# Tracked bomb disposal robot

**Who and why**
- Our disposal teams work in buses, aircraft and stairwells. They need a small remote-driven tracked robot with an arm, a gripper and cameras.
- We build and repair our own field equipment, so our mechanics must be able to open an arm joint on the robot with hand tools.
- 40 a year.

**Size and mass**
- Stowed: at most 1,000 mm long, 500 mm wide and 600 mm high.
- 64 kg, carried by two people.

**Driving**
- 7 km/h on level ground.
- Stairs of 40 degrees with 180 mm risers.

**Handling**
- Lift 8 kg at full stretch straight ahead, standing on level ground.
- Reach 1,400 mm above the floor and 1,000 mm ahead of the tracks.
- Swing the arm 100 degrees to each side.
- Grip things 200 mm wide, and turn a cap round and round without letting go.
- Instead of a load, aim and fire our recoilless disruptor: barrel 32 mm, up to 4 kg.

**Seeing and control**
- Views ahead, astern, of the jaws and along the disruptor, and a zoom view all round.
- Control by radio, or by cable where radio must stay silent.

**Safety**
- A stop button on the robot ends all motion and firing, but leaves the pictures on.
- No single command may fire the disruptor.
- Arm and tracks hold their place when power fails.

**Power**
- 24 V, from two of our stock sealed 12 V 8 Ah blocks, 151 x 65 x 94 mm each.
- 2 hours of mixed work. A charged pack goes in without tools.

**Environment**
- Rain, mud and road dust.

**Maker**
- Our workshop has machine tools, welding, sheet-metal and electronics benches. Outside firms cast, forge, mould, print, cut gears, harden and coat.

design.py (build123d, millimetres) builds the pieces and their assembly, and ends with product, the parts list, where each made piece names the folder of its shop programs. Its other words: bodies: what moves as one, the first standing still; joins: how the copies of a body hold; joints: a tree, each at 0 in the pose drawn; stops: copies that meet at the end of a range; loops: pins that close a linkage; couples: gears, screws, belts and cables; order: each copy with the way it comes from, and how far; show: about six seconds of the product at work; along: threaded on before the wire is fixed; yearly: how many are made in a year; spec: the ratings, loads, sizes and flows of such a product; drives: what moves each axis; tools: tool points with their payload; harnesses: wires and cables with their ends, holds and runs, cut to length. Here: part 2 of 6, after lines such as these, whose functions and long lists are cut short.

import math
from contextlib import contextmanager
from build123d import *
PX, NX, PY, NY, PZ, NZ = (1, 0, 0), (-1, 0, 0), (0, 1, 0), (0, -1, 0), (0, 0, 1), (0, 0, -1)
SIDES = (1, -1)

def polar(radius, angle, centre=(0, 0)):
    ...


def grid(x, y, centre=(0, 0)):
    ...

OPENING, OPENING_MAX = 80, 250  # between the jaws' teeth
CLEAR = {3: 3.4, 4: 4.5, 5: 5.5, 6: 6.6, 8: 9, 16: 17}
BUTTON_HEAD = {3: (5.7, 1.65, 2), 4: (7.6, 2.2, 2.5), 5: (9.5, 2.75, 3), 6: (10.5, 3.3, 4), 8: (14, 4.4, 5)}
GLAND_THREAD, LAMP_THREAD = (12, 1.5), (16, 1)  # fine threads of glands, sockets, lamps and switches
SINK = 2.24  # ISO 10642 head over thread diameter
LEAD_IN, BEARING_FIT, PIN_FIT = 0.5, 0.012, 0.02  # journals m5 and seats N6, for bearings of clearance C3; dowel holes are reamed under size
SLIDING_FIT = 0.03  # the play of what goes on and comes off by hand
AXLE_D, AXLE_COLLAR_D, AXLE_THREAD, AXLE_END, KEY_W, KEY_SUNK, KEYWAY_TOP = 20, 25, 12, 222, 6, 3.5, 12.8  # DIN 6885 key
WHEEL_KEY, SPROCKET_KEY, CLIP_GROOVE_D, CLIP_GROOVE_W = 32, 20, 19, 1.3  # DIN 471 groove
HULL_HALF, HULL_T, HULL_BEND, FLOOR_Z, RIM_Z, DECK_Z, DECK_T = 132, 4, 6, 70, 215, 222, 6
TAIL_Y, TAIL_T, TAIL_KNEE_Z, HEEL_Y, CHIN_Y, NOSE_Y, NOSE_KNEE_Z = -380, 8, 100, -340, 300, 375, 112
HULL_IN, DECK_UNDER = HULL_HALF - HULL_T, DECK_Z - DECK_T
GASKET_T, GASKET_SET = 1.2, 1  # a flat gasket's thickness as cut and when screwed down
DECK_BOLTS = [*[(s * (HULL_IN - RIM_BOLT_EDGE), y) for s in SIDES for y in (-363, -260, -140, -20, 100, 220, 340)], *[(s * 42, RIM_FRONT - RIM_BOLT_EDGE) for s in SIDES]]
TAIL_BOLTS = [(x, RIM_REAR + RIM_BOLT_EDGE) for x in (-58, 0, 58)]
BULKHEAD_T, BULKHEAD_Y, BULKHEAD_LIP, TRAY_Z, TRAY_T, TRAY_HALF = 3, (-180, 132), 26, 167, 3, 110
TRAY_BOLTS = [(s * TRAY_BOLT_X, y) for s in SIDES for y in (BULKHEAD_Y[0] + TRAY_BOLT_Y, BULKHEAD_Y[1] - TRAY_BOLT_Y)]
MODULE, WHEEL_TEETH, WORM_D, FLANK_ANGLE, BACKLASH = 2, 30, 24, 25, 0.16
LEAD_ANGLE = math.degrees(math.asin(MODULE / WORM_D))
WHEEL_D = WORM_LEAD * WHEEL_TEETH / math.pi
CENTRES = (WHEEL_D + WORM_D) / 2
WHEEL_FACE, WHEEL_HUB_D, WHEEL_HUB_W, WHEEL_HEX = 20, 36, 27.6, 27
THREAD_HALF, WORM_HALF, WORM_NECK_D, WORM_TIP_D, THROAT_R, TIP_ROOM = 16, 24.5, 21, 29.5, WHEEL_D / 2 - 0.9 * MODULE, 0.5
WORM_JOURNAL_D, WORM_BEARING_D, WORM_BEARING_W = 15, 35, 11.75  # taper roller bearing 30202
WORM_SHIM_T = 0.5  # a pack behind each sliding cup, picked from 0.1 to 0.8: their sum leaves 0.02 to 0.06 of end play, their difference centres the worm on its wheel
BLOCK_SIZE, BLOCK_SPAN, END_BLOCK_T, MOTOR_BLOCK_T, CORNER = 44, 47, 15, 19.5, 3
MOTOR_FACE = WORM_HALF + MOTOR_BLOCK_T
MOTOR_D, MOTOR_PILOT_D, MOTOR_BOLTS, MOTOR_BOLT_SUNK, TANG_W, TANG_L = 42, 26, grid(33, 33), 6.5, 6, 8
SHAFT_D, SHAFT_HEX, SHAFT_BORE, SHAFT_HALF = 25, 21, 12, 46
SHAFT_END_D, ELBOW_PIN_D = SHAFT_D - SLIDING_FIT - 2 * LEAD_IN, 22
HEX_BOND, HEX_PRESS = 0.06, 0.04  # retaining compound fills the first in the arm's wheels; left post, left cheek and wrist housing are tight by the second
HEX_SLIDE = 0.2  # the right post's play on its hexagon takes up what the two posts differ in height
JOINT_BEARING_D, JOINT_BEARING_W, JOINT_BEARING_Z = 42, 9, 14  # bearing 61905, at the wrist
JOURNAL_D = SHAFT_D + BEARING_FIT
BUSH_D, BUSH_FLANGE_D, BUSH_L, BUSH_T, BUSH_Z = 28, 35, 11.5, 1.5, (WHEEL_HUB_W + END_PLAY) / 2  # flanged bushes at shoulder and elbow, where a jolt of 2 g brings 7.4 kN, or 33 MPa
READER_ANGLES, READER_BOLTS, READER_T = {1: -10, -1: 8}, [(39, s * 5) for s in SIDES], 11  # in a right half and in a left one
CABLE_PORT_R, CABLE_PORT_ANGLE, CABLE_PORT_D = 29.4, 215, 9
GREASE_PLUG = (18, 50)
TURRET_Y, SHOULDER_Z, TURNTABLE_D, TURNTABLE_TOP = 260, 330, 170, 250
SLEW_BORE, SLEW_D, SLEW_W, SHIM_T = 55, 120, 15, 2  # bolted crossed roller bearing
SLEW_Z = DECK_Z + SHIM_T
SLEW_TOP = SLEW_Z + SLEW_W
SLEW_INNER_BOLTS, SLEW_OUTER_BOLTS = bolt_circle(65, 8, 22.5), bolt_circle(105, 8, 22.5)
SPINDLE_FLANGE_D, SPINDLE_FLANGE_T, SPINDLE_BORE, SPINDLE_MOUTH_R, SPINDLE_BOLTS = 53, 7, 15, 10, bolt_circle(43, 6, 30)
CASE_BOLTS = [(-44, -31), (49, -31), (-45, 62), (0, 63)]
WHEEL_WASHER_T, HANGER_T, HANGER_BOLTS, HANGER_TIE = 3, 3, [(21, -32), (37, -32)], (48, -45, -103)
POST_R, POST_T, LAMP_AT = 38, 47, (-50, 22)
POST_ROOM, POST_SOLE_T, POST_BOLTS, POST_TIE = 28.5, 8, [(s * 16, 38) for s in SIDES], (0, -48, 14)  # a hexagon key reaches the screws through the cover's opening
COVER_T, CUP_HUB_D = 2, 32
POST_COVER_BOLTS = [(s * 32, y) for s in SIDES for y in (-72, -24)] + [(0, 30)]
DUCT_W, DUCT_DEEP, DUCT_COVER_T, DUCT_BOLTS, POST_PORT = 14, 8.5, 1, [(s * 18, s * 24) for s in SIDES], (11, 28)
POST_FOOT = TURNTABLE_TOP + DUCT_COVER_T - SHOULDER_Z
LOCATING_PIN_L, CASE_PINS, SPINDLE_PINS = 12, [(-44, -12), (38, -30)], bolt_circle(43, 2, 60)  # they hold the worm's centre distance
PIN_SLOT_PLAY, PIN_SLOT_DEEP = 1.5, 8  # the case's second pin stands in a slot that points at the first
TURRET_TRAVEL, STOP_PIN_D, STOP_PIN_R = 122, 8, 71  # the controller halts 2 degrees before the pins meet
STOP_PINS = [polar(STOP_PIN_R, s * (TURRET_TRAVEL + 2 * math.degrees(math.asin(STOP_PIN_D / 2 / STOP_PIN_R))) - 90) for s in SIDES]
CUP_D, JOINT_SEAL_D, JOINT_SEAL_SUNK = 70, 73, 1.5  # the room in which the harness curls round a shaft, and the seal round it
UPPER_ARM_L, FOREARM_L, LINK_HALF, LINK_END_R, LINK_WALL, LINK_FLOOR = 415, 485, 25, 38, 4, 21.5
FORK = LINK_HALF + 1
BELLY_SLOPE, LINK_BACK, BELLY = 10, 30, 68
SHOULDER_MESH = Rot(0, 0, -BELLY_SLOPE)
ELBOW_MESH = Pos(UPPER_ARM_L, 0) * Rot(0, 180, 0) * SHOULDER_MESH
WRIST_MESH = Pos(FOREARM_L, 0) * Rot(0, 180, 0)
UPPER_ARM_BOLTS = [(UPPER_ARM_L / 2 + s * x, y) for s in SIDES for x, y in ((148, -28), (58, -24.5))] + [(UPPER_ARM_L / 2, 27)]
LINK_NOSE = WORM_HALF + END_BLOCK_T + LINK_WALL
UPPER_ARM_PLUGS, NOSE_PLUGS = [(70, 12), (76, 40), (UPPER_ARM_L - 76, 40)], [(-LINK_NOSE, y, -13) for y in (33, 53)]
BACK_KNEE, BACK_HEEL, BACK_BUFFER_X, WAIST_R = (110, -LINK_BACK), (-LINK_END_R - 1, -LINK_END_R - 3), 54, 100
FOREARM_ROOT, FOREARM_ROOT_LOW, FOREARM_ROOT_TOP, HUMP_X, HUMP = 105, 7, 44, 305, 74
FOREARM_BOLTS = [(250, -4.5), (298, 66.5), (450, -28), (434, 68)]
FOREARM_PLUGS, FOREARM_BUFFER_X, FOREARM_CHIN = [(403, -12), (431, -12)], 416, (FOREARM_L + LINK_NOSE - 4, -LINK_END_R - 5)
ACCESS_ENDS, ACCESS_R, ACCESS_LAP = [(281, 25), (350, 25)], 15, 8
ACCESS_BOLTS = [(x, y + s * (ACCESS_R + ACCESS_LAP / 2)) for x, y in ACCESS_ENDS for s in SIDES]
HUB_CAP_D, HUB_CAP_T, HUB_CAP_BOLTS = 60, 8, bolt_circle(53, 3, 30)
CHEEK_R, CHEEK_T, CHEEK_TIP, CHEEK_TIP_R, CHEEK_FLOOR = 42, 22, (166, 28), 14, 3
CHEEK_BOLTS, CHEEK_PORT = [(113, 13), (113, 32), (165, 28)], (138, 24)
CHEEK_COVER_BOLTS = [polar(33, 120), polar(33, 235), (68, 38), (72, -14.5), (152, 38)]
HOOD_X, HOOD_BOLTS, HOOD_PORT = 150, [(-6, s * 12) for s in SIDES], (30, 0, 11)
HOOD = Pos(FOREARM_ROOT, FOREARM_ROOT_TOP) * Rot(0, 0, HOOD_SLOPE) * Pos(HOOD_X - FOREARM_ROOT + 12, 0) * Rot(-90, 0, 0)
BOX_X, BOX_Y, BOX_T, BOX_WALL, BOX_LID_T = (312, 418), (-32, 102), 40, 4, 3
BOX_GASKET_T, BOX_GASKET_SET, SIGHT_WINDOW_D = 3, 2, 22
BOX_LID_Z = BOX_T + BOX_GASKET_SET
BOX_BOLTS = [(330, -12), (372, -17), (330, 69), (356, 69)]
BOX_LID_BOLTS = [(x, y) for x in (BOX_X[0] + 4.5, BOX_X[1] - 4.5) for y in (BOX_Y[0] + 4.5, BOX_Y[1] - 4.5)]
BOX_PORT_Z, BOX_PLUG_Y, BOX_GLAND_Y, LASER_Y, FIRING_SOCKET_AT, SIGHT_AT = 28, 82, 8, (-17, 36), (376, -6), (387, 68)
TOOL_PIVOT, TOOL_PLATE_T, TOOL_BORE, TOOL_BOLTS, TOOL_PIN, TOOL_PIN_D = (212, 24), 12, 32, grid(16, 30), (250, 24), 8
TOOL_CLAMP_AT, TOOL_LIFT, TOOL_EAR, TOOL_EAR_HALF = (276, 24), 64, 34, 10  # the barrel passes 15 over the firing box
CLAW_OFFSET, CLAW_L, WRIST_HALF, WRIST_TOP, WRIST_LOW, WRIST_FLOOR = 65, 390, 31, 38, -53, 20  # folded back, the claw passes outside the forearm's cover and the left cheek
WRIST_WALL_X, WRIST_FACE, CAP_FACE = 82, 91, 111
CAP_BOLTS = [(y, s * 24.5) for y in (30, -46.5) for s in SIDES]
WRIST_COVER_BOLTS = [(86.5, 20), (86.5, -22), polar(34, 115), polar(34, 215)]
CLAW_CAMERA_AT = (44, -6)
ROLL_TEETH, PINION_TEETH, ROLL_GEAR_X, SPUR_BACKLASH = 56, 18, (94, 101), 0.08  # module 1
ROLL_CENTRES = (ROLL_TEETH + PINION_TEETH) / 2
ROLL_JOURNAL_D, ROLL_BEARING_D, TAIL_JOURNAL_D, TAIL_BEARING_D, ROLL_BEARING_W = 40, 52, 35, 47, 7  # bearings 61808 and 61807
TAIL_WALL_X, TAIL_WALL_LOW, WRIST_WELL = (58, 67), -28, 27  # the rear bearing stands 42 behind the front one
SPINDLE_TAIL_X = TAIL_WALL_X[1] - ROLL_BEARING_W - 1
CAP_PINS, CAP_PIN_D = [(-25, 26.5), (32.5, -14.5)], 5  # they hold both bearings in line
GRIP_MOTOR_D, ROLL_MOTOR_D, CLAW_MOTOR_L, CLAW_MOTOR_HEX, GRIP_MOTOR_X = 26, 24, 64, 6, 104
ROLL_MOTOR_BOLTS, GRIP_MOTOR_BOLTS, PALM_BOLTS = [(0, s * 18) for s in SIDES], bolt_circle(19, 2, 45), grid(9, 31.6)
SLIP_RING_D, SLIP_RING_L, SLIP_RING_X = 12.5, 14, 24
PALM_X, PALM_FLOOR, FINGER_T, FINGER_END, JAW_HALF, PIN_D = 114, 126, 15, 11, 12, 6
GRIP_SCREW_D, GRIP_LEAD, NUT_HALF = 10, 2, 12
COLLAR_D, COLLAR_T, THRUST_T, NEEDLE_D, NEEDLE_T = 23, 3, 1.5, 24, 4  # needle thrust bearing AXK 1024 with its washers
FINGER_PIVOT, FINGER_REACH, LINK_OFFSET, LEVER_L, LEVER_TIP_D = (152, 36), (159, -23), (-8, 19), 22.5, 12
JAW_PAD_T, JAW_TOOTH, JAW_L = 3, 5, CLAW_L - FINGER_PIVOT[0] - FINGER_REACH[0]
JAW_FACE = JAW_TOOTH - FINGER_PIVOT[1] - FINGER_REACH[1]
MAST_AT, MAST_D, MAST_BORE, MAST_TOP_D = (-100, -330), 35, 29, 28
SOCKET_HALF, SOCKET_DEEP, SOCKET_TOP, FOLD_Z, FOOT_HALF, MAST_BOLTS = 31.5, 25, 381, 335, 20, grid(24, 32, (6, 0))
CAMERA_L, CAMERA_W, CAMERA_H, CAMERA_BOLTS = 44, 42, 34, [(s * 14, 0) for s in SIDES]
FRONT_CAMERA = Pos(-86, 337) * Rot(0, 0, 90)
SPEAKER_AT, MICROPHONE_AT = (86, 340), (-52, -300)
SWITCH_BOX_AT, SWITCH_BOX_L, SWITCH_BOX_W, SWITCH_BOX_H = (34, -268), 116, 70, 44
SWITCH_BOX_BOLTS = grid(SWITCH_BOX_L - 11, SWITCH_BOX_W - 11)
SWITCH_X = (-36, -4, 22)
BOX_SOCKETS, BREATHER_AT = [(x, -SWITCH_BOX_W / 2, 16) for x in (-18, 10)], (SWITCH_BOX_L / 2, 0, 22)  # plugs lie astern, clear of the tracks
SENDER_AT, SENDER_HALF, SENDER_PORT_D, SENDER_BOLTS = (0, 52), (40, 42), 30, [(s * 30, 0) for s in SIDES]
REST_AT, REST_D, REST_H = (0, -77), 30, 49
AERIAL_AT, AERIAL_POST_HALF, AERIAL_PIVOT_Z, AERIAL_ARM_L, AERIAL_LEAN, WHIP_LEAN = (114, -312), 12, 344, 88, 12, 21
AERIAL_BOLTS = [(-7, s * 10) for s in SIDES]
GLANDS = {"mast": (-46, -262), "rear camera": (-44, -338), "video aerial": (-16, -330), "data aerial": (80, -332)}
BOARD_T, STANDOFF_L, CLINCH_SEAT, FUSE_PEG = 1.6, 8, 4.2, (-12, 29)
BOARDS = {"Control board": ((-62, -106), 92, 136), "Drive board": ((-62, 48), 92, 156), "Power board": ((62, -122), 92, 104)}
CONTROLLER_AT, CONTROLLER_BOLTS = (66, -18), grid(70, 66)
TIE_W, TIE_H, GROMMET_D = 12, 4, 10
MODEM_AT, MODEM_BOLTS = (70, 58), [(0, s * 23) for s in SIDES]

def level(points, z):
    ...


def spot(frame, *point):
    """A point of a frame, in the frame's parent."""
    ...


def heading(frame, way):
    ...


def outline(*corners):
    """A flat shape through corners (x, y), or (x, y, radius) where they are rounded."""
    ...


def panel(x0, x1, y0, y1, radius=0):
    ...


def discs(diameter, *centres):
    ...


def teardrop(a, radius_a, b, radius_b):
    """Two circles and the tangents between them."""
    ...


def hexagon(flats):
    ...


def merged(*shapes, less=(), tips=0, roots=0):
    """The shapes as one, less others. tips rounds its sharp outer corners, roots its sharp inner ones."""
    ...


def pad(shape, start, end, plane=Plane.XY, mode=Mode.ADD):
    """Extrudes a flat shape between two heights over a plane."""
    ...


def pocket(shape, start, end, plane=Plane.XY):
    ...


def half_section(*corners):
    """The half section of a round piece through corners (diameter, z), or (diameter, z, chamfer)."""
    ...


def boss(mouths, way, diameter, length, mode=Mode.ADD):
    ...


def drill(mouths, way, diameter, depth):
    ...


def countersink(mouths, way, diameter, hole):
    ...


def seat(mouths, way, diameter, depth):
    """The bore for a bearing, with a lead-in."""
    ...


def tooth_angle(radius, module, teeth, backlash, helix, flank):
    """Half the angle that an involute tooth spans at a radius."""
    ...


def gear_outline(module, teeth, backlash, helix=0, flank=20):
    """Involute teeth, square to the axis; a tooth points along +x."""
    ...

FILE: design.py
# ================================================================ The worm set
def worm_section(journal):
    end = WORM_HALF + WORM_BEARING_W
    side = [(WORM_TIP_D, THREAD_HALF), (WORM_NECK_D, THREAD_HALF), (WORM_NECK_D, WORM_HALF), (journal, WORM_HALF), (journal, end, LEAD_IN), (0, end)]
    return half_section(*side, *[(c[0], -c[1], *c[2:]) for c in side[::-1]])


def worm_flank(height, side, turn):
    """Where a point of the wheel's tooth, at a height over the pitch circle, stands in the worm's section (radius, z), so many degrees round the worm."""
    radius = WHEEL_D / 2 + height
    return polar(-radius, -turn / WHEEL_TEETH - side * tooth_angle(radius, MODULE, WHEEL_TEETH, 0, LEAD_ANGLE, FLANK_ANGLE), (CENTRES, 0))


def worm_groove(turn):
    upper, lower = [[worm_flank(k * MODULE, side, turn) for k in (-0.95, 0, 1)] for side in SIDES]
    floor = worm_flank(MODULE, 0, turn)[0] - TIP_ROOM
    with BuildSketch(Plane.XZ.rotated((0, 0, turn))) as groove:
        with BuildLine():
            ThreePointArc(*upper)
            Polyline(upper[2], (floor, upper[2][1]), (floor, lower[2][1]), lower[2])
            ThreePointArc(*lower[::-1])
            Line(lower[0], upper[0])
        make_face()
    return groove.sketch


def make_worm():
    end = WORM_HALF + WORM_BEARING_W
    with BuildPart() as worm:
        revolve(worm_section(WORM_JOURNAL_D + BEARING_FIT), Axis.Z)
        Torus(CENTRES, THROAT_R, mode=Mode.SUBTRACT)
        for start in range(-1080, 1080, 240):
            loft([worm_groove(start + turn) for turn in range(0, 241, 15)], mode=Mode.SUBTRACT)
        pocket(panel(-WORM_D, WORM_D, -TANG_W / 2 - 0.05, TANG_W / 2 + 0.05), end - TANG_L, end)
    return worm.part


def make_worm_wheel():
    twist = math.degrees(2 * WHEEL_FACE * math.tan(math.radians(LEAD_ANGLE)) / WHEEL_D)
    face = Pos(0, 0, -WHEEL_FACE / 2) * Rot(0, 0, -twist / 2) * gear_outline(MODULE, WHEEL_TEETH, BACKLASH, LEAD_ANGLE, FLANK_ANGLE).face()
    with BuildPart() as wheel:
        add(Solid.extrude_linear_with_rotation(face, (0, 0, -WHEEL_FACE / 2), (0, 0, WHEEL_FACE), twist))
        pad(discs(WHEEL_HUB_D), -WHEEL_HUB_W / 2, WHEEL_HUB_W / 2)
        pocket(hexagon(WHEEL_HEX), -WHEEL_HUB_W / 2, WHEEL_HUB_W / 2)
    return wheel.part


def worm_block(thickness):
    """Carries a worm bearing; its ends stand in slots of both halves of a link. x is the worm's axis."""
    with BuildPart() as block:
        pad(panel(0, thickness, -BLOCK_SIZE / 2, BLOCK_SIZE / 2, CORNER), 0.05 - BLOCK_SPAN / 2, BLOCK_SPAN / 2 - 0.05)
        seat([(0, 0, 0)], PX, WORM_BEARING_D + SLIDING_FIT, WORM_BEARING_W + WORM_SHIM_T)
        drill([(0, 0, 0)], PX, MOTOR_PILOT_D, thickness)
    return block.part


def make_worm_end_block():
    return worm_block(END_BLOCK_T)


def make_worm_motor_block():
    with BuildPart() as block:
        add(worm_block(MOTOR_BLOCK_T))
        drill([(0, y, z) for y, z in MOTOR_BOLTS], PX, CLEAR[4], MOTOR_BLOCK_T)
        drill([(0, y, z) for y, z in MOTOR_BOLTS], PX, 7.5, MOTOR_BOLT_SUNK)
    return block.part


def mill_hexagon(flats, start, end):
    pocket(merged(discs(2 * flats), less=[hexagon(flats)]), start, end)


def arm_shaft(right_end):
    """Runs in two bushes. Its left end is a hexagon; right_end is the diameter that the other is turned to."""
    hub, journal = WHEEL_HUB_W / 2, SHAFT_D - SLIDING_FIT
    right, left = [[(30, hub), (journal, hub), (journal, FORK, LEAD_IN), (end, FORK), (end, SHAFT_HALF, 1.5), (SHAFT_BORE, SHAFT_HALF)] for end in (right_end, SHAFT_END_D)]
    with BuildPart() as shaft:
        revolve(half_section(*right, *[(c[0], -c[1], *c[2:]) for c in left[::-1]]), Axis.Z)
        mill_hexagon(WHEEL_HEX - HEX_BOND, -hub, hub)
        mill_hexagon(SHAFT_HEX + HEX_PRESS, -FORK, -SHAFT_HALF)
    return shaft.part


def make_joint_shaft():
    """The shoulder's. The right post slides onto its hexagon, so that the upper arm can be opened on the robot."""
    with BuildPart() as shaft:
        add(arm_shaft(SHAFT_END_D))
        mill_hexagon(SHAFT_HEX - HEX_SLIDE, FORK, SHAFT_HALF)
    return shaft.part


def make_elbow_shaft():
    """Drives the left cheek alone. The right cheek slides onto a round pin, and so finds its screws at any angle."""
    return arm_shaft(ELBOW_PIN_D - SLIDING_FIT)


def make_wrist_shaft():
    """Carries the wrist housing on its left end; the claw's wires pass through it."""
    hub = WRIST_FLOOR - CLAW_OFFSET
    groove = hub - CLIP_GROOVE_W
    with BuildPart() as shaft:
        revolve(half_section((SHAFT_BORE, groove - 2.5, 1), (AXLE_D, groove - 2.5, LEAD_IN), (AXLE_D, groove), (CLIP_GROOVE_D, groove), (CLIP_GROOVE_D, hub), (23.5, hub), (23.5, -FORK),
                             (JOURNAL_D, -FORK), (JOURNAL_D, -JOINT_BEARING_Z), (30, -JOINT_BEARING_Z), (30, JOINT_BEARING_Z), (JOURNAL_D, JOINT_BEARING_Z),
                             (JOURNAL_D, LINK_HALF - 1, 1), (SHAFT_BORE, LINK_HALF - 1, 2)), Axis.Z)
        mill_hexagon(WHEEL_HEX - HEX_BOND, -JOINT_BEARING_Z, JOINT_BEARING_Z)
        mill_hexagon(SHAFT_HEX + HEX_PRESS, hub, -FORK)
    return shaft.part


def block_slots():
    low, high = CENTRES - BLOCK_SIZE / 2 - 0.03, CENTRES + BLOCK_SIZE / 2 + 0.03
    return [panel(-WORM_HALF - END_BLOCK_T - 0.03, 0.03 - WORM_HALF, low, high, CORNER), panel(WORM_HALF - 0.03, MOTOR_FACE + 0.03, low, high, CORNER)]


def worm_room():
    """The room that a worm set takes in a link."""
    return merged(discs(2 * (LINK_END_R - LINK_WALL)), outline((-WORM_HALF, 0), (MOTOR_FACE - 4, 0), (MOTOR_FACE - 4, CENTRES + 15.5), (-WORM_HALF - 6, CENTRES + 15.5), (-WORM_HALF - 6, 8)), *block_slots())


def bearing_seat(centre, side):
    mouth, way = level([centre], side * JOINT_BEARING_Z), (0, 0, side)
    boss(mouth, way, JOINT_BEARING_D + 7, LINK_FLOOR - JOINT_BEARING_Z)
    seat(mouth, way, JOINT_BEARING_D + (SLIDING_FIT if side > 0 else 0), JOINT_BEARING_W)  # the right half slides off its bearing, so that the wrist can be opened on the robot
    drill(mouth, way, JOINT_BEARING_D - 6, LINK_HALF)


def bush_seat(centre, side):
    mouth, way = level([centre], side * (BUSH_Z + BUSH_T)), (0, 0, side)
    boss(mouth, way, BUSH_D + 16, LINK_FLOOR - BUSH_Z - BUSH_T)
    drill(mouth, way, BUSH_D, LINK_HALF)
    countersink(mouth, way, BUSH_D + 2, BUSH_D)


def case_half(side, outside, room, meshes, shaft_seat=None, readers=1):
    """One half of a link or worm case, from the joint face z = 0 outward. readers is the side that carries the encoders' readers."""
    with BuildPart() as half:
        pad(outside, 0, side * LINK_HALF)
        chamfer(half.faces().sort_by(Axis.Z)[-(side > 0)].edges(), 1.5)
        pocket(room, 0, side * LINK_FLOOR)
        for mesh in meshes:
            pocket(merged(*[mesh * slot for slot in block_slots()]), 0, side * BLOCK_SPAN / 2)
            if shaft_seat:
                shaft_seat(spot(mesh, 0, 0), side)
                drill(level([spot(mesh, *GREASE_PLUG)], side * LINK_FLOOR), (0, 0, side), 6, LINK_HALF)
            if side == readers:
                drill(level([spot(mesh * Rot(0, 0, READER_ANGLES[side]), *p) for p in READER_BOLTS], side * LINK_FLOOR), (0, 0, side), 3, LINK_HALF)
    return half.part


def link_bolts(side, points):
    """M4 screws from the left half into the right."""
    if side > 0:
        drill(level(points, 0), PZ, 4, 13)
    else:
        drill(level(points, 0), NZ, CLEAR[4], LINK_HALF)
        drill(level(points, -LINK_HALF), PZ, 7.5, 4)


def over_worms(*meshes):
    return [spot(mesh, 0, BELLY - 5.5)[:2] for mesh in meshes]


# ================================================================ Turret
def case_pin_slot():
    (x0, y0), (x1, y1) = CASE_PINS
    along, radius = math.degrees(math.atan2(y1 - y0, x1 - x0)), (PIN_D + PIN_FIT) / 2
    return teardrop(polar(-PIN_SLOT_PLAY, along, (x1, y1)), radius, polar(PIN_SLOT_PLAY, along, (x1, y1)), radius)


def turret_case(side):
    room = merged(worm_room(), panel(15, 49, -21, 16, 4), panel(MOTOR_FACE - 6, 60, CENTRES - MOTOR_D / 2 - 0.4, CENTRES + MOTOR_D / 2 + 0.4))
    with BuildPart() as case:
        add(case_half(side, panel(-52, 56, -LINK_END_R, BELLY + 1, 7), room, [Pos()]))
        if side > 0:
            pocket(panel(45, 60, -12, -4), 0, LINK_FLOOR)  # for the encoder's wires
            drill(level(CASE_PINS[:1], 0), PZ, PIN_D + PIN_FIT, LINK_HALF)
            pocket(case_pin_slot(), LINK_HALF - PIN_SLOT_DEEP, LINK_HALF)
        else:
            drill(level(HANGER_BOLTS, -LINK_HALF), PZ, 4, 11)
        drill([(0, 0, 0)], (0, 0, side), 34 if side > 0 else 27, LINK_HALF)
        drill(level(CASE_BOLTS, 0), (0, 0, side), CLEAR[5], LINK_HALF)
    return case.part


def make_turret_case_top():
    return turret_case(1)


def make_turret_case_bottom():
    return turret_case(-1)


def make_harness_hanger():
    """Hangs under the worm case and holds the foot of the coil in which the arm's harness takes up the turret's travel."""
    t, (x, face, z), top = HANGER_T, HANGER_TIE, -LINK_HALF
    near, far, lip, foot = HANGER_BOLTS[0][0] - 6, HANGER_BOLTS[1][0] + 6, face + 20, z - 8
    with BuildPart() as hanger:
        pad(outline((lip, top), (face - t, top, 2 * t), (face - t, foot), (face, foot), (face, top - t, t), (lip, top - t)), near, x + 10, Plane.YZ)
        pad(outline((near, top), (near, top - 30, 20), (x - 10, foot, 4), (x + 10, foot, 4), (x + 10, z + 10, 10), (far, top - 30, 20), (far, top)), -lip, t - face, Plane.XZ, Mode.INTERSECT)
        drill(level(HANGER_BOLTS, top), NZ, CLEAR[4], t)
    return hanger.part


def make_slew_shim():
    with BuildPart() as shim:
        pad(merged(discs(77), less=[discs(53), discs(CLEAR[5], *SLEW_INNER_BOLTS)]), 0, SHIM_T)
    return shim.part


def post_bolts():
    return [(s * (FORK + z), y) for s in SIDES for y, z in POST_BOLTS]


def make_turntable():
    reach, mouth = FORK + POST_PORT[1], SPINDLE_FLANGE_D / 2 - DUCT_W / 2 - 2
    with BuildPart() as table:
        revolve(half_section((SPINDLE_BORE, SLEW_TOP + 1), (86, SLEW_TOP + 1), (86, SLEW_TOP), (SLEW_D, SLEW_TOP), (SLEW_D, SLEW_TOP - 2, LEAD_IN), (TURNTABLE_D - 8, SLEW_TOP - 2),
                             (TURNTABLE_D - 8, SLEW_Z), (TURNTABLE_D, SLEW_Z), (TURNTABLE_D, TURNTABLE_TOP, 1), (SPINDLE_BORE, TURNTABLE_TOP)), Axis.Z)
        pocket(teardrop((-reach, 0), DUCT_W / 2, (reach, 0), DUCT_W / 2), TURNTABLE_TOP - DUCT_DEEP, TURNTABLE_TOP)
        pocket(teardrop((-mouth, 0), DUCT_W / 2, (mouth, 0), DUCT_W / 2), SLEW_TOP, TURNTABLE_TOP)  # the harness lies on the spindle's rounded mouth
        drill(level(SLEW_OUTER_BOLTS, SLEW_TOP), PZ, 5, 11)
        drill(level(SPINDLE_BOLTS, SLEW_TOP), PZ, 5, 11)
        drill(level(post_bolts(), SLEW_TOP - 2), PZ, 8, 13)
        drill(level(DUCT_BOLTS, TURNTABLE_TOP), NZ, 3, 7)
        drill(level(SPINDLE_PINS, SLEW_TOP), PZ, PIN_D - PIN_FIT, TURNTABLE_TOP - SLEW_TOP)
        drill(level(STOP_PINS, SLEW_TOP - 2), PZ, STOP_PIN_D - PIN_FIT, 11)
    return table.part


def post_port():
    """The slot under a post; y runs outward from its inner face."""
    return teardrop((0, POST_PORT[0]), DUCT_W / 2, (0, POST_PORT[1]), DUCT_W / 2)


def make_duct_cover():
    """Lies under both posts, so that the duct is shut from end to end."""
    half = FORK + POST_T + COVER_T
    with BuildPart() as cover:
        pad(panel(-half, half, -POST_R, POST_R, 2), 0, DUCT_COVER_T)
        drill(level(DUCT_BOLTS, 0), PZ, CLEAR[3], DUCT_COVER_T)
        drill(level(post_bolts(), 0), PZ, CLEAR[8], DUCT_COVER_T)
        pocket(merged(*[Pos(s * FORK, 0) * Rot(0, 0, -90 * s) * post_port() for s in SIDES]), 0, DUCT_COVER_T)
    return cover.part


def make_turret_spindle():
    """About the worm wheel's middle plane. The wheel slides onto its hexagon, and a washer and a circlip keep it there."""
    top, washer = SLEW_TOP + 1 - DECK_UNDER + LINK_HALF, -JOINT_BEARING_Z - WHEEL_WASHER_T
    groove = washer - CLIP_GROOVE_W
    with BuildPart() as spindle:
        revolve(half_section((SPINDLE_BORE, -LINK_HALF, 1), (AXLE_D, -LINK_HALF, LEAD_IN), (AXLE_D, groove), (CLIP_GROOVE_D, groove), (CLIP_GROOVE_D, washer), (AXLE_D, washer), (AXLE_D, -JOINT_BEARING_Z),
                             (30, -JOINT_BEARING_Z, 1.5), (30, JOINT_BEARING_Z), (32, JOINT_BEARING_Z), (32, top - SPINDLE_FLANGE_T), (SPINDLE_FLANGE_D, top - SPINDLE_FLANGE_T, LEAD_IN),
                             (SPINDLE_FLANGE_D, top), (SPINDLE_BORE, top)), Axis.Z)
        fillet(spindle.faces().sort_by(Axis.Z)[-1].inner_wires()[0].edges(), SPINDLE_MOUTH_R)
        mill_hexagon(WHEEL_HEX - SLIDING_FIT, -JOINT_BEARING_Z, JOINT_BEARING_Z)
        drill(level(SPINDLE_BOLTS, top), NZ, CLEAR[5], SPINDLE_FLANGE_T)
        drill(level(SPINDLE_PINS, top), NZ, PIN_D + PIN_FIT, SPINDLE_FLANGE_T)
    return spindle.part


def post_outline():
    return merged(discs(2 * POST_R), panel(-POST_R, POST_R, POST_FOOT, 0))


def harness_cup(depth):
    pocket(merged(discs(CUP_D), less=[discs(CUP_HUB_D)]), 0, depth)
    pocket(merged(discs(JOINT_SEAL_D), less=[discs(CUP_HUB_D)]), 0, JOINT_SEAL_SUNK)


def make_right_post():
    """Holds one end of the shoulder shaft. Wires rise through its foot and curl round its hub."""
    with BuildPart() as post:
        pad(post_outline(), 0, POST_T)
        harness_cup(POST_T - 6)
        pocket(panel(-POST_ROOM, POST_ROOM, POST_FOOT + POST_SOLE_T, -20, 5.5), 4, POST_T)
        pad(Pos(*POST_TIE[:2]) * panel(-TIE_W / 2, TIE_W / 2, -TIE_W / 2, TIE_W / 2, 1.5), 4, POST_TIE[2])
        pocket(hexagon(SHAFT_HEX), 0, POST_T)
        drill([(x, POST_FOOT, z) for x, z in POST_BOLTS], PY, CLEAR[8], POST_SOLE_T)
        pocket(post_port(), -POST_FOOT, -POST_FOOT - POST_SOLE_T, Plane.XZ)
        drill([(POST_R, *LAMP_AT)], NX, 16, POST_R - POST_ROOM)
        drill(level(POST_COVER_BOLTS, POST_T), NZ, 3, 8)
    return post.part


def make_left_post():
    with BuildPart() as post:
        add(make_right_post())
        mirror(about=Plane.YZ, mode=Mode.REPLACE)
    return post.part


def make_post_cover():
    with BuildPart() as cover:
        pad(post_outline(), 0, COVER_T)
        drill(level(POST_COVER_BOLTS, 0), PZ, CLEAR[3], COVER_T)
    return cover.part


# ================================================================ Upper arm and forearm
def both_ends(*corners):
    """Corners at the upper arm's shoulder end, and their mirror images at its elbow end."""
    return [*corners, *[(UPPER_ARM_L - c[0], *c[1:]) for c in corners[::-1] if c[0] != UPPER_ARM_L / 2]]


def waist(depth):
    """Where the two slopes of the belly meet, each so far from its joint."""
    slope = math.radians(BELLY_SLOPE)
    return UPPER_ARM_L / 2, (depth - UPPER_ARM_L / 2 * math.sin(slope)) / math.cos(slope)


def upper_arm_half(side):
    meshes, nose = [SHOULDER_MESH, ELBOW_MESH], -LINK_NOSE

    def sloped(x, y, *radius):
        return (*spot(SHOULDER_MESH, x, y)[:2], *radius)

    inside = CENTRES + BLOCK_SIZE / 2 + 0.03
    outside = outline(*both_ends((*BACK_KNEE, 200), (*BACK_HEEL, LINK_END_R), sloped(nose, 22, 30), sloped(nose, BELLY, 10), (*waist(BELLY), WAIST_R)))
    room = merged(outline(*both_ends((BACK_KNEE[0], LINK_WALL - LINK_BACK), (8, -32), sloped(WORM_HALF + 4, 20), sloped(WORM_HALF + 4, inside), (*waist(inside), WAIST_R))),
                  *[mesh * worm_room() for mesh in meshes], less=[discs(10, *UPPER_ARM_BOLTS)], tips=CORNER)
    with BuildPart() as half:
        add(case_half(side, outside, room, meshes, bush_seat, readers=-1))
        link_bolts(side, UPPER_ARM_BOLTS + over_worms(*meshes))
        drill(level(UPPER_ARM_PLUGS, side * LINK_FLOOR), (0, 0, side), 4, LINK_HALF)
        if side < 0:
            port = teardrop(polar(CABLE_PORT_R, CABLE_PORT_ANGLE - 5), CABLE_PORT_D / 2, polar(CABLE_PORT_R, CABLE_PORT_ANGLE + 12), CABLE_PORT_D / 2)
            pocket(merged(*[mesh * port for mesh in meshes]), -LINK_FLOOR, -LINK_HALF)
        else:
            drill([spot(ELBOW_MESH, *p) for p in NOSE_PLUGS], heading(ELBOW_MESH, PX), 4, LINK_WALL)
    return half.part


def make_upper_arm_right():
    return upper_arm_half(1)


def make_upper_arm_left():
    return upper_arm_half(-1)


def cheek_port():
    """Passes the plug of the arm's harness."""
    return Pos(*CHEEK_PORT) * teardrop((-4, 0), 9, (4, 0), 9)

def access_outline(lap=0):
    return teardrop(ACCESS_ENDS[0], ACCESS_R + lap, ACCESS_ENDS[1], ACCESS_R + lap)


def forearm_half(side):
    nose, motor = FOREARM_L + LINK_NOSE, FOREARM_L - WORM_HALF - 4
    inside = CENTRES + MOTOR_D / 2 + 0.3
    outside = outline((FOREARM_ROOT, FOREARM_ROOT_LOW, 3), (*FOREARM_CHIN, LINK_END_R), (nose, 22, 30), (nose, BELLY, 8), (FOREARM_L - 15, BELLY, 20), (FOREARM_L - 35, HUMP, 20),
                      (HUMP_X, HUMP, 30), (FOREARM_ROOT, FOREARM_ROOT_TOP, 3))
    hollow = outline((122, 9), (FOREARM_L - 8, -32), (motor, 20), (motor, inside), (HUMP_X, inside), (122, 39))
    room = merged(hollow, WRIST_MESH * worm_room(), less=[discs(10, *FOREARM_BOLTS[:3], *BOX_BOLTS[:2]), teardrop(CHEEK_BOLTS[2], 6, (CHEEK_BOLTS[2][0], 50), 6)], tips=CORNER)
    with BuildPart() as half:
        add(case_half(side, outside, room, [WRIST_MESH], bearing_seat))
        pocket(outline((146, 20, 4), (184, 14, 4), (184, 64), (162, 64), (162, 40), (146, 36, 4)), 0, side * 6)  # the harness leaves under its hood
        link_bolts(side, FOREARM_BOLTS + over_worms(WRIST_MESH))
        drill(level(CHEEK_BOLTS, side * LINK_HALF), (0, 0, -side), 6, 16)
        drill([spot(HOOD, x, y) for x, y in HOOD_BOLTS if y * side < 0], heading(HOOD, NZ), 4, 9)
        if side < 0:
            pocket(merged(cheek_port(), access_outline()), -LINK_FLOOR, -LINK_HALF)
            drill(level(ACCESS_BOLTS, -LINK_HALF), PZ, 3, LINK_WALL)
            boss(level(FOREARM_PLUGS, -LINK_FLOOR), PZ, 12, LINK_WALL)
            drill(level(FOREARM_PLUGS, -LINK_HALF), PZ, 4, 2 * LINK_WALL)
            drill(level(FOREARM_PLUGS, -LINK_HALF), PZ, 8, BUTTON_HEAD[4][1])
        else:
            drill(level(shifted(HUB_CAP_BOLTS, (FOREARM_L, 0)), LINK_FLOOR), PZ, 3, LINK_WALL)
            pad(teardrop(TOOL_PIVOT, 13, TOOL_PIN, 8), 9, LINK_FLOOR)
            drill([(*TOOL_PIVOT, LINK_HALF)], NZ, 16, 16)
            drill([(*TOOL_PIN, LINK_HALF)], NZ, TOOL_PIN_D - PIN_FIT, 16)
            drill(level(BOX_BOLTS, LINK_HALF), NZ, 4, 11)
    return half.part


def make_forearm_right():
    return forearm_half(1)


def make_forearm_left():
    return forearm_half(-1)


def make_forearm_cover():
    """The plugs between upper arm and forearm lie behind it."""
    with BuildPart() as cover:
        pad(access_outline(ACCESS_LAP), 0, COVER_T)
        drill(level(ACCESS_BOLTS, 0), PZ, CLEAR[3], COVER_T)
    return cover.part


def make_hub_cap():
    """Shuts the hollow wrist shaft, and carries the gland of the claw's wires."""
    with BuildPart() as cap:
        revolve(half_section((GLAND_THREAD[0], 0), (HUB_CAP_D, 0), (HUB_CAP_D, HUB_CAP_T, LEAD_IN), (GLAND_THREAD[0], HUB_CAP_T)), Axis.Z)
        drill(level(HUB_CAP_BOLTS, 0), PZ, CLEAR[3], HUB_CAP_T)
    return cap.part


def cheek_outline(inset=0):
    return teardrop((0, 0), CHEEK_R - inset, CHEEK_TIP, CHEEK_TIP_R - inset)


def cheek_blank():
    """A cheek holds one end of the elbow shaft and is bolted to the forearm."""
    with BuildPart() as cheek:
        pad(cheek_outline(), 0, CHEEK_T)
        pad(merged(cheek_outline(), less=[panel(-CHEEK_R, FOREARM_ROOT, -CHEEK_R, CHEEK_R + 1)]), LINK_HALF - FORK, 0)
        harness_cup(CHEEK_T - 6)
        pocket(merged(cheek_outline(3.5), less=[panel(-CHEEK_R, 22, -CHEEK_R, CHEEK_R), discs(8, *CHEEK_COVER_BOLTS[2:])], tips=CORNER), CHEEK_FLOOR, CHEEK_T)
        drill(level(CHEEK_COVER_BOLTS, CHEEK_T), NZ, 3, 8)
    return cheek.part


def make_right_cheek():
    with BuildPart() as cheek:
        add(cheek_blank())
        drill([(0, 0, 0)], PZ, ELBOW_PIN_D, CHEEK_T)
        drill(level(CHEEK_BOLTS, CHEEK_FLOOR), NZ, CLEAR[6], 4)
    return cheek.part


def make_left_cheek():
    """Carries the elbow's torque, and stores the harness's slack."""
    with BuildPart() as cheek:
        add(cheek_blank())
        pocket(hexagon(SHAFT_HEX), 0, CHEEK_T)
        drill(level(CHEEK_BOLTS, CHEEK_FLOOR), NZ, 6.1, 4)  # close holes: the screws carry the torque in shear
        pocket(cheek_port(), LINK_HALF - FORK, CHEEK_FLOOR)
        mirror(about=Plane.XY, mode=Mode.REPLACE)
    return cheek.part


def make_cheek_cover():
    with BuildPart() as cover:
        pad(cheek_outline(), -COVER_T / 2, COVER_T / 2)
        drill(level(CHEEK_COVER_BOLTS, -COVER_T / 2), PZ, CLEAR[3], COVER_T)
    return cover.part


def make_cable_hood():
    with BuildPart() as hood:
        pad(panel(-14, 30, -18, 18, 6), 0, 20)
        chamfer(hood.faces().sort_by(Axis.Z)[-1].edges(), 1.5)
        pocket(panel(-4, 24, -6, 6, 4), 0, 17)
        drill([HOOD_PORT], NX, GROMMET_D, 10)
        drill(level(HOOD_BOLTS, 0), PZ, CLEAR[4], 20)
    return hood.part


def box_inside():
    return panel(BOX_X[0] + BOX_WALL, BOX_X[1] - BOX_WALL, BOX_Y[0] + BOX_WALL, BOX_Y[1] - BOX_WALL, 12)


def make_firing_box():
    """Holds the tool sight, both aiming lasers and the socket of the firing circuits."""
    (x0, x1), (y0, y1), w = BOX_X, BOX_Y, BOX_WALL
    with BuildPart() as box:
        pad(panel(x0, x1, y0, y1, 5), 0, BOX_T)
        pocket(box_inside(), w, BOX_T)
        drill(level(BOX_BOLTS, 0), PZ, CLEAR[4], w)
        drill(level(BOX_LID_BOLTS, BOX_T), NZ, 3, 8)
        drill([(x0, BOX_PLUG_Y, BOX_PORT_Z - 10)], PX, 12, w + 2)
        drill([(x1, y, BOX_PORT_Z) for y in (BOX_GLAND_Y, *LASER_Y)], NX, 12, w + 2)
        drill([(x1, SIGHT_AT[1], BOX_LID_Z - CAMERA_H / 2)], NX, SIGHT_WINDOW_D - 4, w + 2)
        drill([(x1, SIGHT_AT[1], BOX_LID_Z - CAMERA_H / 2)], NX, SIGHT_WINDOW_D + 0.2, 2)
    return box.part


def make_firing_box_gasket():
    with BuildPart() as gasket:
        pad(merged(panel(*BOX_X, *BOX_Y, 5), less=[box_inside(), discs(CLEAR[3], *BOX_LID_BOLTS)]), 0, BOX_GASKET_T)
    return gasket.part


def make_firing_box_lid():
    with BuildPart() as lid:
        pad(panel(*BOX_X, *BOX_Y, 5), 0, BOX_LID_T)
        drill(level(BOX_LID_BOLTS, 0), PZ, CLEAR[3], BOX_LID_T)
        camera_holes(Pos(*SIGHT_AT), BOX_LID_T, lead=False)
        drill([(*FIRING_SOCKET_AT, 0)], PZ, 12.2, BOX_LID_T)
    return lid.part


def make_tool_plate():
    x, y = TOOL_PIVOT
    with BuildPart() as plate:
        pad(merged(discs(56, TOOL_PIVOT), outline((x, y - 28), (x + 84, y - 28, 5), (x + 84, y + 28, 5), (x, y + 28))), 0, TOOL_PLATE_T)
        boss([(x, y, TOOL_PLATE_T)], PZ, 42, 8)
        drill([(x, y, 0)], PZ, CLEAR[16], TOOL_PLATE_T + 8)
        drill([(*TOOL_PIN, 0)], PZ, TOOL_PIN_D + 0.1, TOOL_PLATE_T)
        drill(level(shifted(TOOL_BOLTS, TOOL_CLAMP_AT), 0), PZ, CLEAR[5], TOOL_PLATE_T)
        drill(level(shifted(TOOL_BOLTS, TOOL_CLAMP_AT), 0), PZ, 10, 5.5)
    return plate.part


def make_tool_clamp():
    """A slit ring that holds a disruptor's barrel clear of the firing box and the pivot bolt; y points away from the tool plate."""
    stem = outline((-22, 0), (22, 0), (22, 16, 4), (13, 28, 8), (13, TOOL_LIFT), (-13, TOOL_LIFT), (-13, 28, 8), (-22, 16, 4))
    ear = panel(-TOOL_EAR - 6, 0, TOOL_LIFT - TOOL_EAR_HALF, TOOL_LIFT + TOOL_EAR_HALF, 2)
    with BuildPart() as clamp:
        pad(merged(stem, discs(TOOL_BORE + 12, (0, TOOL_LIFT)), ear, roots=4.5), -14, 14)
        drill([(0, TOOL_LIFT, -14)], PZ, TOOL_BORE, 28)
        pocket(panel(-TOOL_EAR - 7, 0, TOOL_LIFT - 1, TOOL_LIFT + 1), -14, 14)
        drill([(x, 0, z) for z, x in TOOL_BOLTS], PY, 5, 12.5)
        drill([(-TOOL_EAR, TOOL_LIFT, 0)], PY, CLEAR[5], TOOL_EAR_HALF)
        drill([(-TOOL_EAR, TOOL_LIFT, 0)], NY, 5, TOOL_EAR_HALF)
    return clamp.part


# ================================================================ Wrist and claw
def wrist_outline():
    return outline((WRIST_FACE, WRIST_TOP), (-LINK_END_R, WRIST_TOP, LINK_END_R - 0.5), (-LINK_END_R, -17, LINK_END_R - 0.5), (0, WRIST_LOW, 20), (WRIST_FACE, WRIST_LOW))


def make_wrist_housing():
    hub_face, (back, front), top, low = CLAW_OFFSET - FORK, TAIL_WALL_X, WRIST_TOP - 4, WRIST_LOW + 3.5
    tail = (8, top, 20), (-30, 21, 22), (-30, -13, 22), (6, low, 14)
    with BuildPart() as housing:
        pad(wrist_outline(), -WRIST_HALF, hub_face)
        for wall, floor in ((WRIST_WALL_X, TAIL_WALL_LOW), (back, WRIST_FLOOR)):
            pocket(outline((wall, top, 6.5), *tail, (wall, low, 6.5)), -WRIST_HALF, floor)
        for start, wall in ((SLIP_RING_X + 6, back), (front, WRIST_WALL_X)):
            pocket(panel(start, wall, low, top, 6.5), -WRIST_HALF, WRIST_WELL)
        pad(panel(SLIP_RING_X - 7, SLIP_RING_X, -10, 10), -10, WRIST_FLOOR)  # carries the slip ring
        pocket(hexagon(SHAFT_HEX), WRIST_FLOOR, hub_face)
        drill([(WRIST_FACE, 0, 0)], NX, TAIL_BEARING_D + 0.3, WRIST_FACE - WRIST_WALL_X)
        drill([(front, 0, 0)], NX, TAIL_BEARING_D + 2 * BEARING_FIT, ROLL_BEARING_W)  # H7 and bonded, as the wall to the roll motor is thin
        drill([(front, 0, 0)], NX, TAIL_BEARING_D - 4, front - back)
        drill([(WRIST_FACE, y, z) for y, z in CAP_PINS], NX, CAP_PIN_D - PIN_FIT, LOCATING_PIN_L / 2 + 1)
        drill([(SLIP_RING_X, 0, 0)], NX, SLIP_RING_D + 0.1, 7)
        drill([(WRIST_FACE, -ROLL_CENTRES, 0)], NX, ROLL_MOTOR_D + 0.2, WRIST_FACE - back + 8)
        drill([(WRIST_FACE, y - ROLL_CENTRES, z) for y, z in ROLL_MOTOR_BOLTS], NX, 3, WRIST_FACE - WRIST_WALL_X)
        drill([(WRIST_FACE, y, z) for y, z in CAP_BOLTS], NX, 4, 16)
        drill(level(WRIST_COVER_BOLTS, -WRIST_HALF), PZ, 3, 8)
    return housing.part


def make_wrist_cover():
    with BuildPart() as cover:
        pad(wrist_outline(), 0, COVER_T)
        drill(level(WRIST_COVER_BOLTS, 0), PZ, CLEAR[3], COVER_T)
        camera_holes(Pos(*CLAW_CAMERA_AT), COVER_T)
    return cover.part


def make_wrist_cap():
    """Covers the roll gears and carries the front bearing. z is the roll axis, x points away from the roll motor."""
    floor, motor = ROLL_GEAR_X[1] + 1, -ROLL_CENTRES
    with BuildPart() as cap:
        pad(panel(WRIST_LOW, WRIST_TOP, -WRIST_HALF - COVER_T, WRIST_HALF + COVER_T, 6), WRIST_FACE, CAP_FACE)
        chamfer(cap.faces().sort_by(Axis.Z)[-1].edges(), 1.5)
        pocket(merged(discs(ROLL_TEETH + 4), discs(ROLL_MOTOR_D + 2, (motor, 0)), teardrop((motor, -18), 5, (motor, 18), 5)), WRIST_FACE, floor)
        seat([(0, 0, floor)], PZ, ROLL_BEARING_D, ROLL_BEARING_W)
        drill([(0, 0, floor)], PZ, ROLL_JOURNAL_D + 6, CAP_FACE - floor)
        drill(level(CAP_BOLTS, CAP_FACE), NZ, CLEAR[4], CAP_FACE - WRIST_FACE)
        drill(level(CAP_BOLTS, CAP_FACE), NZ, 7.5, 7)
        drill(level(CAP_PINS, WRIST_FACE), PZ, CAP_PIN_D + PIN_FIT, LOCATING_PIN_L / 2 + 2)
    return cap.part


def make_roll_spindle():
    (g0, g1), rear, collar = ROLL_GEAR_X, SPINDLE_TAIL_X, TAIL_WALL_X[1]
    tail, nose = TAIL_JOURNAL_D + BEARING_FIT, ROLL_JOURNAL_D + BEARING_FIT
    with BuildPart() as spindle:
        revolve(half_section((GRIP_MOTOR_D + 0.2, rear, LEAD_IN), (tail, rear, LEAD_IN), (tail, collar), (38, collar), (38, collar + 3), (32, collar + 3), (32, g0 - 6), (38, g0 - 6), (38, g0), (43, g0),
                             (43, g1 + 1), (nose, g1 + 1), (nose, PALM_X, LEAD_IN), (GRIP_SCREW_D + 0.5, PALM_X), (GRIP_SCREW_D + 0.5, GRIP_MOTOR_X), (GRIP_MOTOR_D + 0.2, GRIP_MOTOR_X)), Axis.Z)
        pad(merged(gear_outline(1, ROLL_TEETH, SPUR_BACKLASH), less=[discs(ROLL_JOURNAL_D)]), g0, g1)
        drill(level(PALM_BOLTS, PALM_X), NZ, 4, 11)
        drill(level(GRIP_MOTOR_BOLTS, PALM_X), NZ, CLEAR[3], PALM_X - GRIP_MOTOR_X)
        drill(level(GRIP_MOTOR_BOLTS, PALM_X), NZ, 6, 4)
    return spindle.part


def make_pinion():
    """Drives the claw's roll and the camera's pan."""
    with BuildPart() as gear:
        pad(gear_outline(1, PINION_TEETH, SPUR_BACKLASH), 0, ROLL_GEAR_X[1] - ROLL_GEAR_X[0])
        pocket(hexagon(CLAW_MOTOR_HEX), 0, ROLL_GEAR_X[1] - ROLL_GEAR_X[0])
    return gear.part


def finger_pins(centre=(0, 0)):
    return [centre, (centre[0] + LINK_OFFSET[0], centre[1] + LINK_OFFSET[1])]


def make_palm():
    edge = [(PALM_X, 22), (PALM_FLOOR + 6, 22, 5.5), (137, 64, 7), (152, 64, 7), (164, 38, 12), (164, 20, 4), (156, 10, 6)]
    with BuildPart() as palm:
        pad(outline(*edge, *[(c[0], -c[1], *c[2:]) for c in edge[::-1]]), -JAW_HALF, JAW_HALF)
        pad(panel(PALM_X, PALM_FLOOR, -22, 22), -21, 21)
        pocket(panel(PALM_FLOOR, GRIP_SCREW_END, -70, 70), -FINGER_T / 2 - 0.2, FINGER_T / 2 + 0.2)
        drill([(PALM_X, 0, 0)], PX, NEEDLE_D + 0.5, THRUST_T + COLLAR_T + NEEDLE_T + 0.1)
        drill([(PALM_X, 0, 0)], PX, GRIP_SCREW_D + 0.2, PALM_FLOOR - PALM_X)
        drill([(PALM_X, y, z) for y, z in PALM_BOLTS], PX, CLEAR[4], PALM_FLOOR - PALM_X)
        drill([(x, s * y, -JAW_HALF) for x, y in finger_pins(FINGER_PIVOT) for s in SIDES], PZ, PIN_D - PIN_FIT, 2 * JAW_HALF)
    return palm.part


def make_grip_screw():
    tail, collar = GRIP_MOTOR_X + 3, PALM_X + THRUST_T + 0.05
    with BuildPart() as screw:
        revolve(half_section((0, tail), (GRIP_SCREW_D, tail, LEAD_IN), (GRIP_SCREW_D, collar), (COLLAR_D, collar), (COLLAR_D, collar + COLLAR_T), (GRIP_SCREW_D, collar + COLLAR_T),
                             (GRIP_SCREW_D, PALM_FLOOR), (7.4, PALM_FLOOR), (7.4, PALM_FLOOR + 4), (GRIP_SCREW_D, PALM_FLOOR + 4), (GRIP_SCREW_D, GRIP_SCREW_END, 1.2), (0, GRIP_SCREW_END)), Axis.Z)
        pocket(panel(-6, 6, -2.05, 2.05), tail, tail + 6)
        drill([(0, 0, GRIP_SCREW_END)], NZ, 5, 11)
    return screw.part


def make_grip_nut():
    with BuildPart() as nut:
        pad(panel(-NUT_HALF, NUT_HALF, -17.5, 17.5, 1.5), -FINGER_T / 2, FINGER_T / 2)
        for s in SIDES:
            pocket(panel(-LEVER_TIP_D / 2 - 0.05, LEVER_TIP_D / 2 + 0.05, s * 7.2, s * 30, 4.5), -FINGER_T / 2, FINGER_T / 2)
        drill([(-NUT_HALF, 0, 0)], PX, GRIP_SCREW_D, 2 * NUT_HALF)
    return nut.part


def finger_swing(opening):
    """How far the fingers' links have turned from shut."""
    length = math.hypot(*FINGER_REACH)
    return math.degrees(math.asin((FINGER_REACH[1] + opening / 2) / length) - math.asin(FINGER_REACH[1] / length))


def nut_place(opening):
    return polar(LEVER_L, LEVER_ANGLE + finger_swing(opening), FINGER_PIVOT)[0]


LEVER_ANGLE = -90 - finger_swing(OPENING_MAX) / 2
GRIP_SCREW_END = nut_place(OPENING_MAX) + NUT_HALF  # a washer there stops the nut


def finger_bow(knuckle, depth, radius):
    """A bowed bar from the pivot to the jaw's pin, deepest at its knuckle and with two slots in its short leg; also the places of the holes in its long leg."""
    a, b, c = Vector(0, 0), Vector(knuckle), Vector(FINGER_REACH)
    m, n = [(q - p).normalized().rotate(Axis.Z, 90) for p, q in ((a, b), (b, c))]
    mitre, end = (m + n) * (depth / 2 / (1 + m.dot(n))), FINGER_END / 2
    corners = [(a + m * end, 0), (b + mitre, radius + depth), (c + n * end, 0), (c - n * end, 0), (b - mitre, radius), (a - m * end, 0)]
    slots = [teardrop(tuple(b * k)[:2], 2.3, tuple(b * (k + 0.15))[:2], 2.8) for k in (0.33, 0.63)]
    holes = [b + (c - b) * k for k in (0.25, 0.42, 0.59, 0.76)]
    return merged(outline(*[(p.X, p.Y, r)[:3 if r else 2] for p, r in corners]), less=slots), [(p.X, p.Y) for p in holes]


def make_finger_lever():
    bow, holes = finger_bow((58, 26), 16, 30)
    tip = polar(LEVER_L, LEVER_ANGLE)
    with BuildPart() as link:
        pad(merged(bow, teardrop((0, 0), 8.5, tip, 3.2), discs(LEVER_TIP_D, tip), discs(14, FINGER_REACH), roots=2.5), -FINGER_T / 2, FINGER_T / 2)
        drill(level([(0, 0), FINGER_REACH], -FINGER_T / 2), PZ, PIN_D + 0.1, FINGER_T)
        drill(level(holes, -FINGER_T / 2), PZ, 4.5, FINGER_T)
    return link.part


def make_finger_link():
    bow, holes = finger_bow((52, 36), 20, 8)
    with BuildPart() as link:
        pad(merged(bow, discs(13, (0, 0), FINGER_REACH), roots=2.5), -FINGER_T / 2, FINGER_T / 2)
        drill(level([(0, 0), FINGER_REACH], -FINGER_T / 2), PZ, PIN_D + 0.1, FINGER_T)
        drill(level(holes, -FINGER_T / 2), PZ, 4.5, FINGER_T)
    return link.part


def make_jaw():
    """Three teeth at its tip stand proud of the pad: they keep round things from rolling out, and hook a wire or a zip."""
    crest = JAW_FACE - JAW_TOOTH
    with BuildPart() as jaw:
        pad(outline((-8, JAW_FACE, 3), (JAW_L - 7, JAW_FACE, 3.5), (JAW_L - 4, crest), (JAW_L, crest), (JAW_L, 3, 3), (38, 7, 50), (0, 28, 6), (-18, 28, 6)), -JAW_HALF, JAW_HALF)
        pocket(panel(-20, 9, JAW_FACE, 30), -FINGER_T / 2 - 0.2, FINGER_T / 2 + 0.2)
        for s in SIDES:
            pocket(panel(JAW_L - 10, JAW_L, crest, JAW_FACE), s * 2.5, s * 6.5)
        drill(level(finger_pins(), -JAW_HALF), PZ, PIN_D - PIN_FIT, 2 * JAW_HALF)
    return jaw.part


def make_jaw_pad():
    with BuildPart() as rubber:
        pad(panel(12, JAW_L - 10, 1 - JAW_HALF, JAW_HALF - 1, 2), 0, JAW_PAD_T)
    return rubber.part


# ================================================================ Deck and its fittings
def shifted(points, by):
    return [(x + by[0], y + by[1]) for x, y in points]


def camera_holes(frame, thickness, lead=True):
    drill([spot(frame, *p) for p in CAMERA_BOLTS], PZ, CLEAR[3], thickness)
    if lead:
        drill([spot(frame, 0, 0)], PZ, GROMMET_D, thickness)


def switch_hatch():
    return panel(-44, 44, -24, 24, 8)


def sender_outline():
    x, y = SENDER_HALF
    return panel(-x, x, -y, y, 6)


def make_deck():
    turret = (0, TURRET_Y)
    with BuildPart() as deck:
        pad(panel(-HULL_HALF, HULL_HALF, TAIL_Y, NOSE_Y, 4), 0, DECK_T)
        pocket(Pos(*SWITCH_BOX_AT) * switch_hatch(), 0, DECK_T)
        drill([(*turret, 0)], PZ, 36, DECK_T)
        drill(level(DECK_BOLTS + TAIL_BOLTS + shifted(SLEW_INNER_BOLTS, turret) + shifted(AERIAL_BOLTS, AERIAL_AT), 0), PZ, CLEAR[5], DECK_T)
        countersink(level(shifted(SLEW_INNER_BOLTS, turret), 0), PZ, 5 * SINK, CLEAR[5])
        drill([(y, TURRET_Y - x, 0) for x, y in CASE_BOLTS], PZ, 5, DECK_T)
        drill([(y, TURRET_Y - x, 0) for x, y in CASE_PINS], PZ, PIN_D - PIN_FIT, DECK_T)
        drill([(0, TURRET_Y - STOP_PIN_R, 0)], PZ, STOP_PIN_D - PIN_FIT, DECK_T)
        drill(level(shifted(MAST_BOLTS, MAST_AT) + [REST_AT], 0), PZ, CLEAR[6], DECK_T)
        drill(level(shifted(SWITCH_BOX_BOLTS, SWITCH_BOX_AT) + shifted(SENDER_BOLTS, SENDER_AT), 0), PZ, CLEAR[4], DECK_T)
        drill(level([*GLANDS.values(), SPEAKER_AT, MICROPHONE_AT], 0), PZ, 12, DECK_T)
        drill([(*SENDER_AT, 0)], PZ, SENDER_PORT_D, DECK_T)
        camera_holes(FRONT_CAMERA, DECK_T)
    return deck.part


def make_switch_box():
    x, y = SWITCH_BOX_L / 2, SWITCH_BOX_W / 2
    with BuildPart() as box:
        pad(panel(-x, x, -y, y, 5), 0, SWITCH_BOX_H)
        chamfer(box.faces().sort_by(Axis.Z)[-1].edges(), 1.5)
        pocket(panel(4 - x, x - 4, 4 - y, y - 4, 15), 0, SWITCH_BOX_H - 4)
        drill(level(SWITCH_BOX_BOLTS, 0), PZ, 4, 10)
        drill([(u, 0, SWITCH_BOX_H) for u in SWITCH_X], NZ, 16, 4)
        drill(BOX_SOCKETS, PY, 12, 6)
        drill([BREATHER_AT], NX, 12, 6)
    return box.part


def flat_gasket(outside, *openings):
    with BuildPart() as gasket:
        pad(merged(outside, less=openings), 0, GASKET_T)
    return gasket.part


def make_switch_box_gasket():
    return flat_gasket(panel(-SWITCH_BOX_L / 2, SWITCH_BOX_L / 2, -SWITCH_BOX_W / 2, SWITCH_BOX_W / 2, 5), switch_hatch(), discs(CLEAR[4], *SWITCH_BOX_BOLTS))


def make_sender_gasket():
    return flat_gasket(sender_outline(), discs(SENDER_PORT_D), discs(CLEAR[4], *SENDER_BOLTS))


def make_camera_gasket():
    return flat_gasket(panel(-CAMERA_L / 2, CAMERA_L / 2, 6 - CAMERA_W / 2, CAMERA_W / 2 - 6, 2), discs(GROMMET_D), discs(CLEAR[3], *CAMERA_BOLTS))


def make_arm_rest():
    with BuildPart() as rest:
        revolve(half_section((6, 0), (REST_D, 0, LEAD_IN), (REST_D, REST_H, 3), (0, REST_H), (0, 19), (6, 19)), Axis.Z)
    return rest.part


def make_aerial_post():
    half, pivot = AERIAL_POST_HALF, AERIAL_PIVOT_Z - DECK_Z
    with BuildPart() as post:
        pad(merged(discs(36, (0, pivot)), panel(-18, 18, 0, pivot)), -half, half, Plane.YZ)
        drill([(-half, 0, pivot)], PX, CLEAR[6], 2 * half)
        drill(level(AERIAL_BOLTS, 0), PZ, 5, 14)
    return post.part


def make_aerial_arm():
    """Swings on the post; the whip stands on its top and the coax runs down its open channel."""
    with BuildPart() as arm:
        pad(panel(-13, 13, -14, AERIAL_ARM_L, 4), 0, 22, Plane.YZ)
        drill([(0, 0, 0)], PX, 6, 14)
        pocket(panel(-7, 7, 22, AERIAL_ARM_L - 14, 5), 4, 22, Plane.YZ)
        drill([(11, 0, AERIAL_ARM_L)], NZ, 12, 18)
    return arm.part


def board_holes(name):
    _, width, length = BOARDS[name]
    return grid(width - 10, length - 10)


def make_electronics_tray():
    front = BULKHEAD_Y[1] - 2
    with BuildPart() as tray:
        pad(panel(-TRAY_HALF, TRAY_HALF, BULKHEAD_Y[0] + 2, front, 5), 0, TRAY_T)
        pocket(panel(17, 68, 90, front + 9, 5), 0, TRAY_T)  # clears the turret's motor
        pocket(panel(-15, 13, -154, -116, 6), 0, TRAY_T)  # the battery's leads come up here
        pocket(panel(-14, 14, 12, 62, 8), 0, TRAY_T)  # and the traction motors' here
        drill(level(TRAY_BOLTS, 0), PZ, CLEAR[3], TRAY_T)
        drill(level(shifted(CONTROLLER_BOLTS, CONTROLLER_AT) + shifted(MODEM_BOLTS, MODEM_AT), 0), PZ, 3, TRAY_T)
        for name, (centre, _, _) in BOARDS.items():
            drill(level(shifted(board_holes(name), centre), 0), PZ, CLINCH_SEAT, TRAY_T)
    return tray.part


def bare_board(name):
    _, width, length = BOARDS[name]
    with BuildPart() as board:
        pad(panel(-width / 2, width / 2, -length / 2, length / 2), 0, BOARD_T)
        drill(level(board_holes(name), 0), PZ, 3.2, BOARD_T)
    return board.part


def make_control_board():
    return bare_board("Control board")


def make_drive_board():
    return bare_board("Drive board")
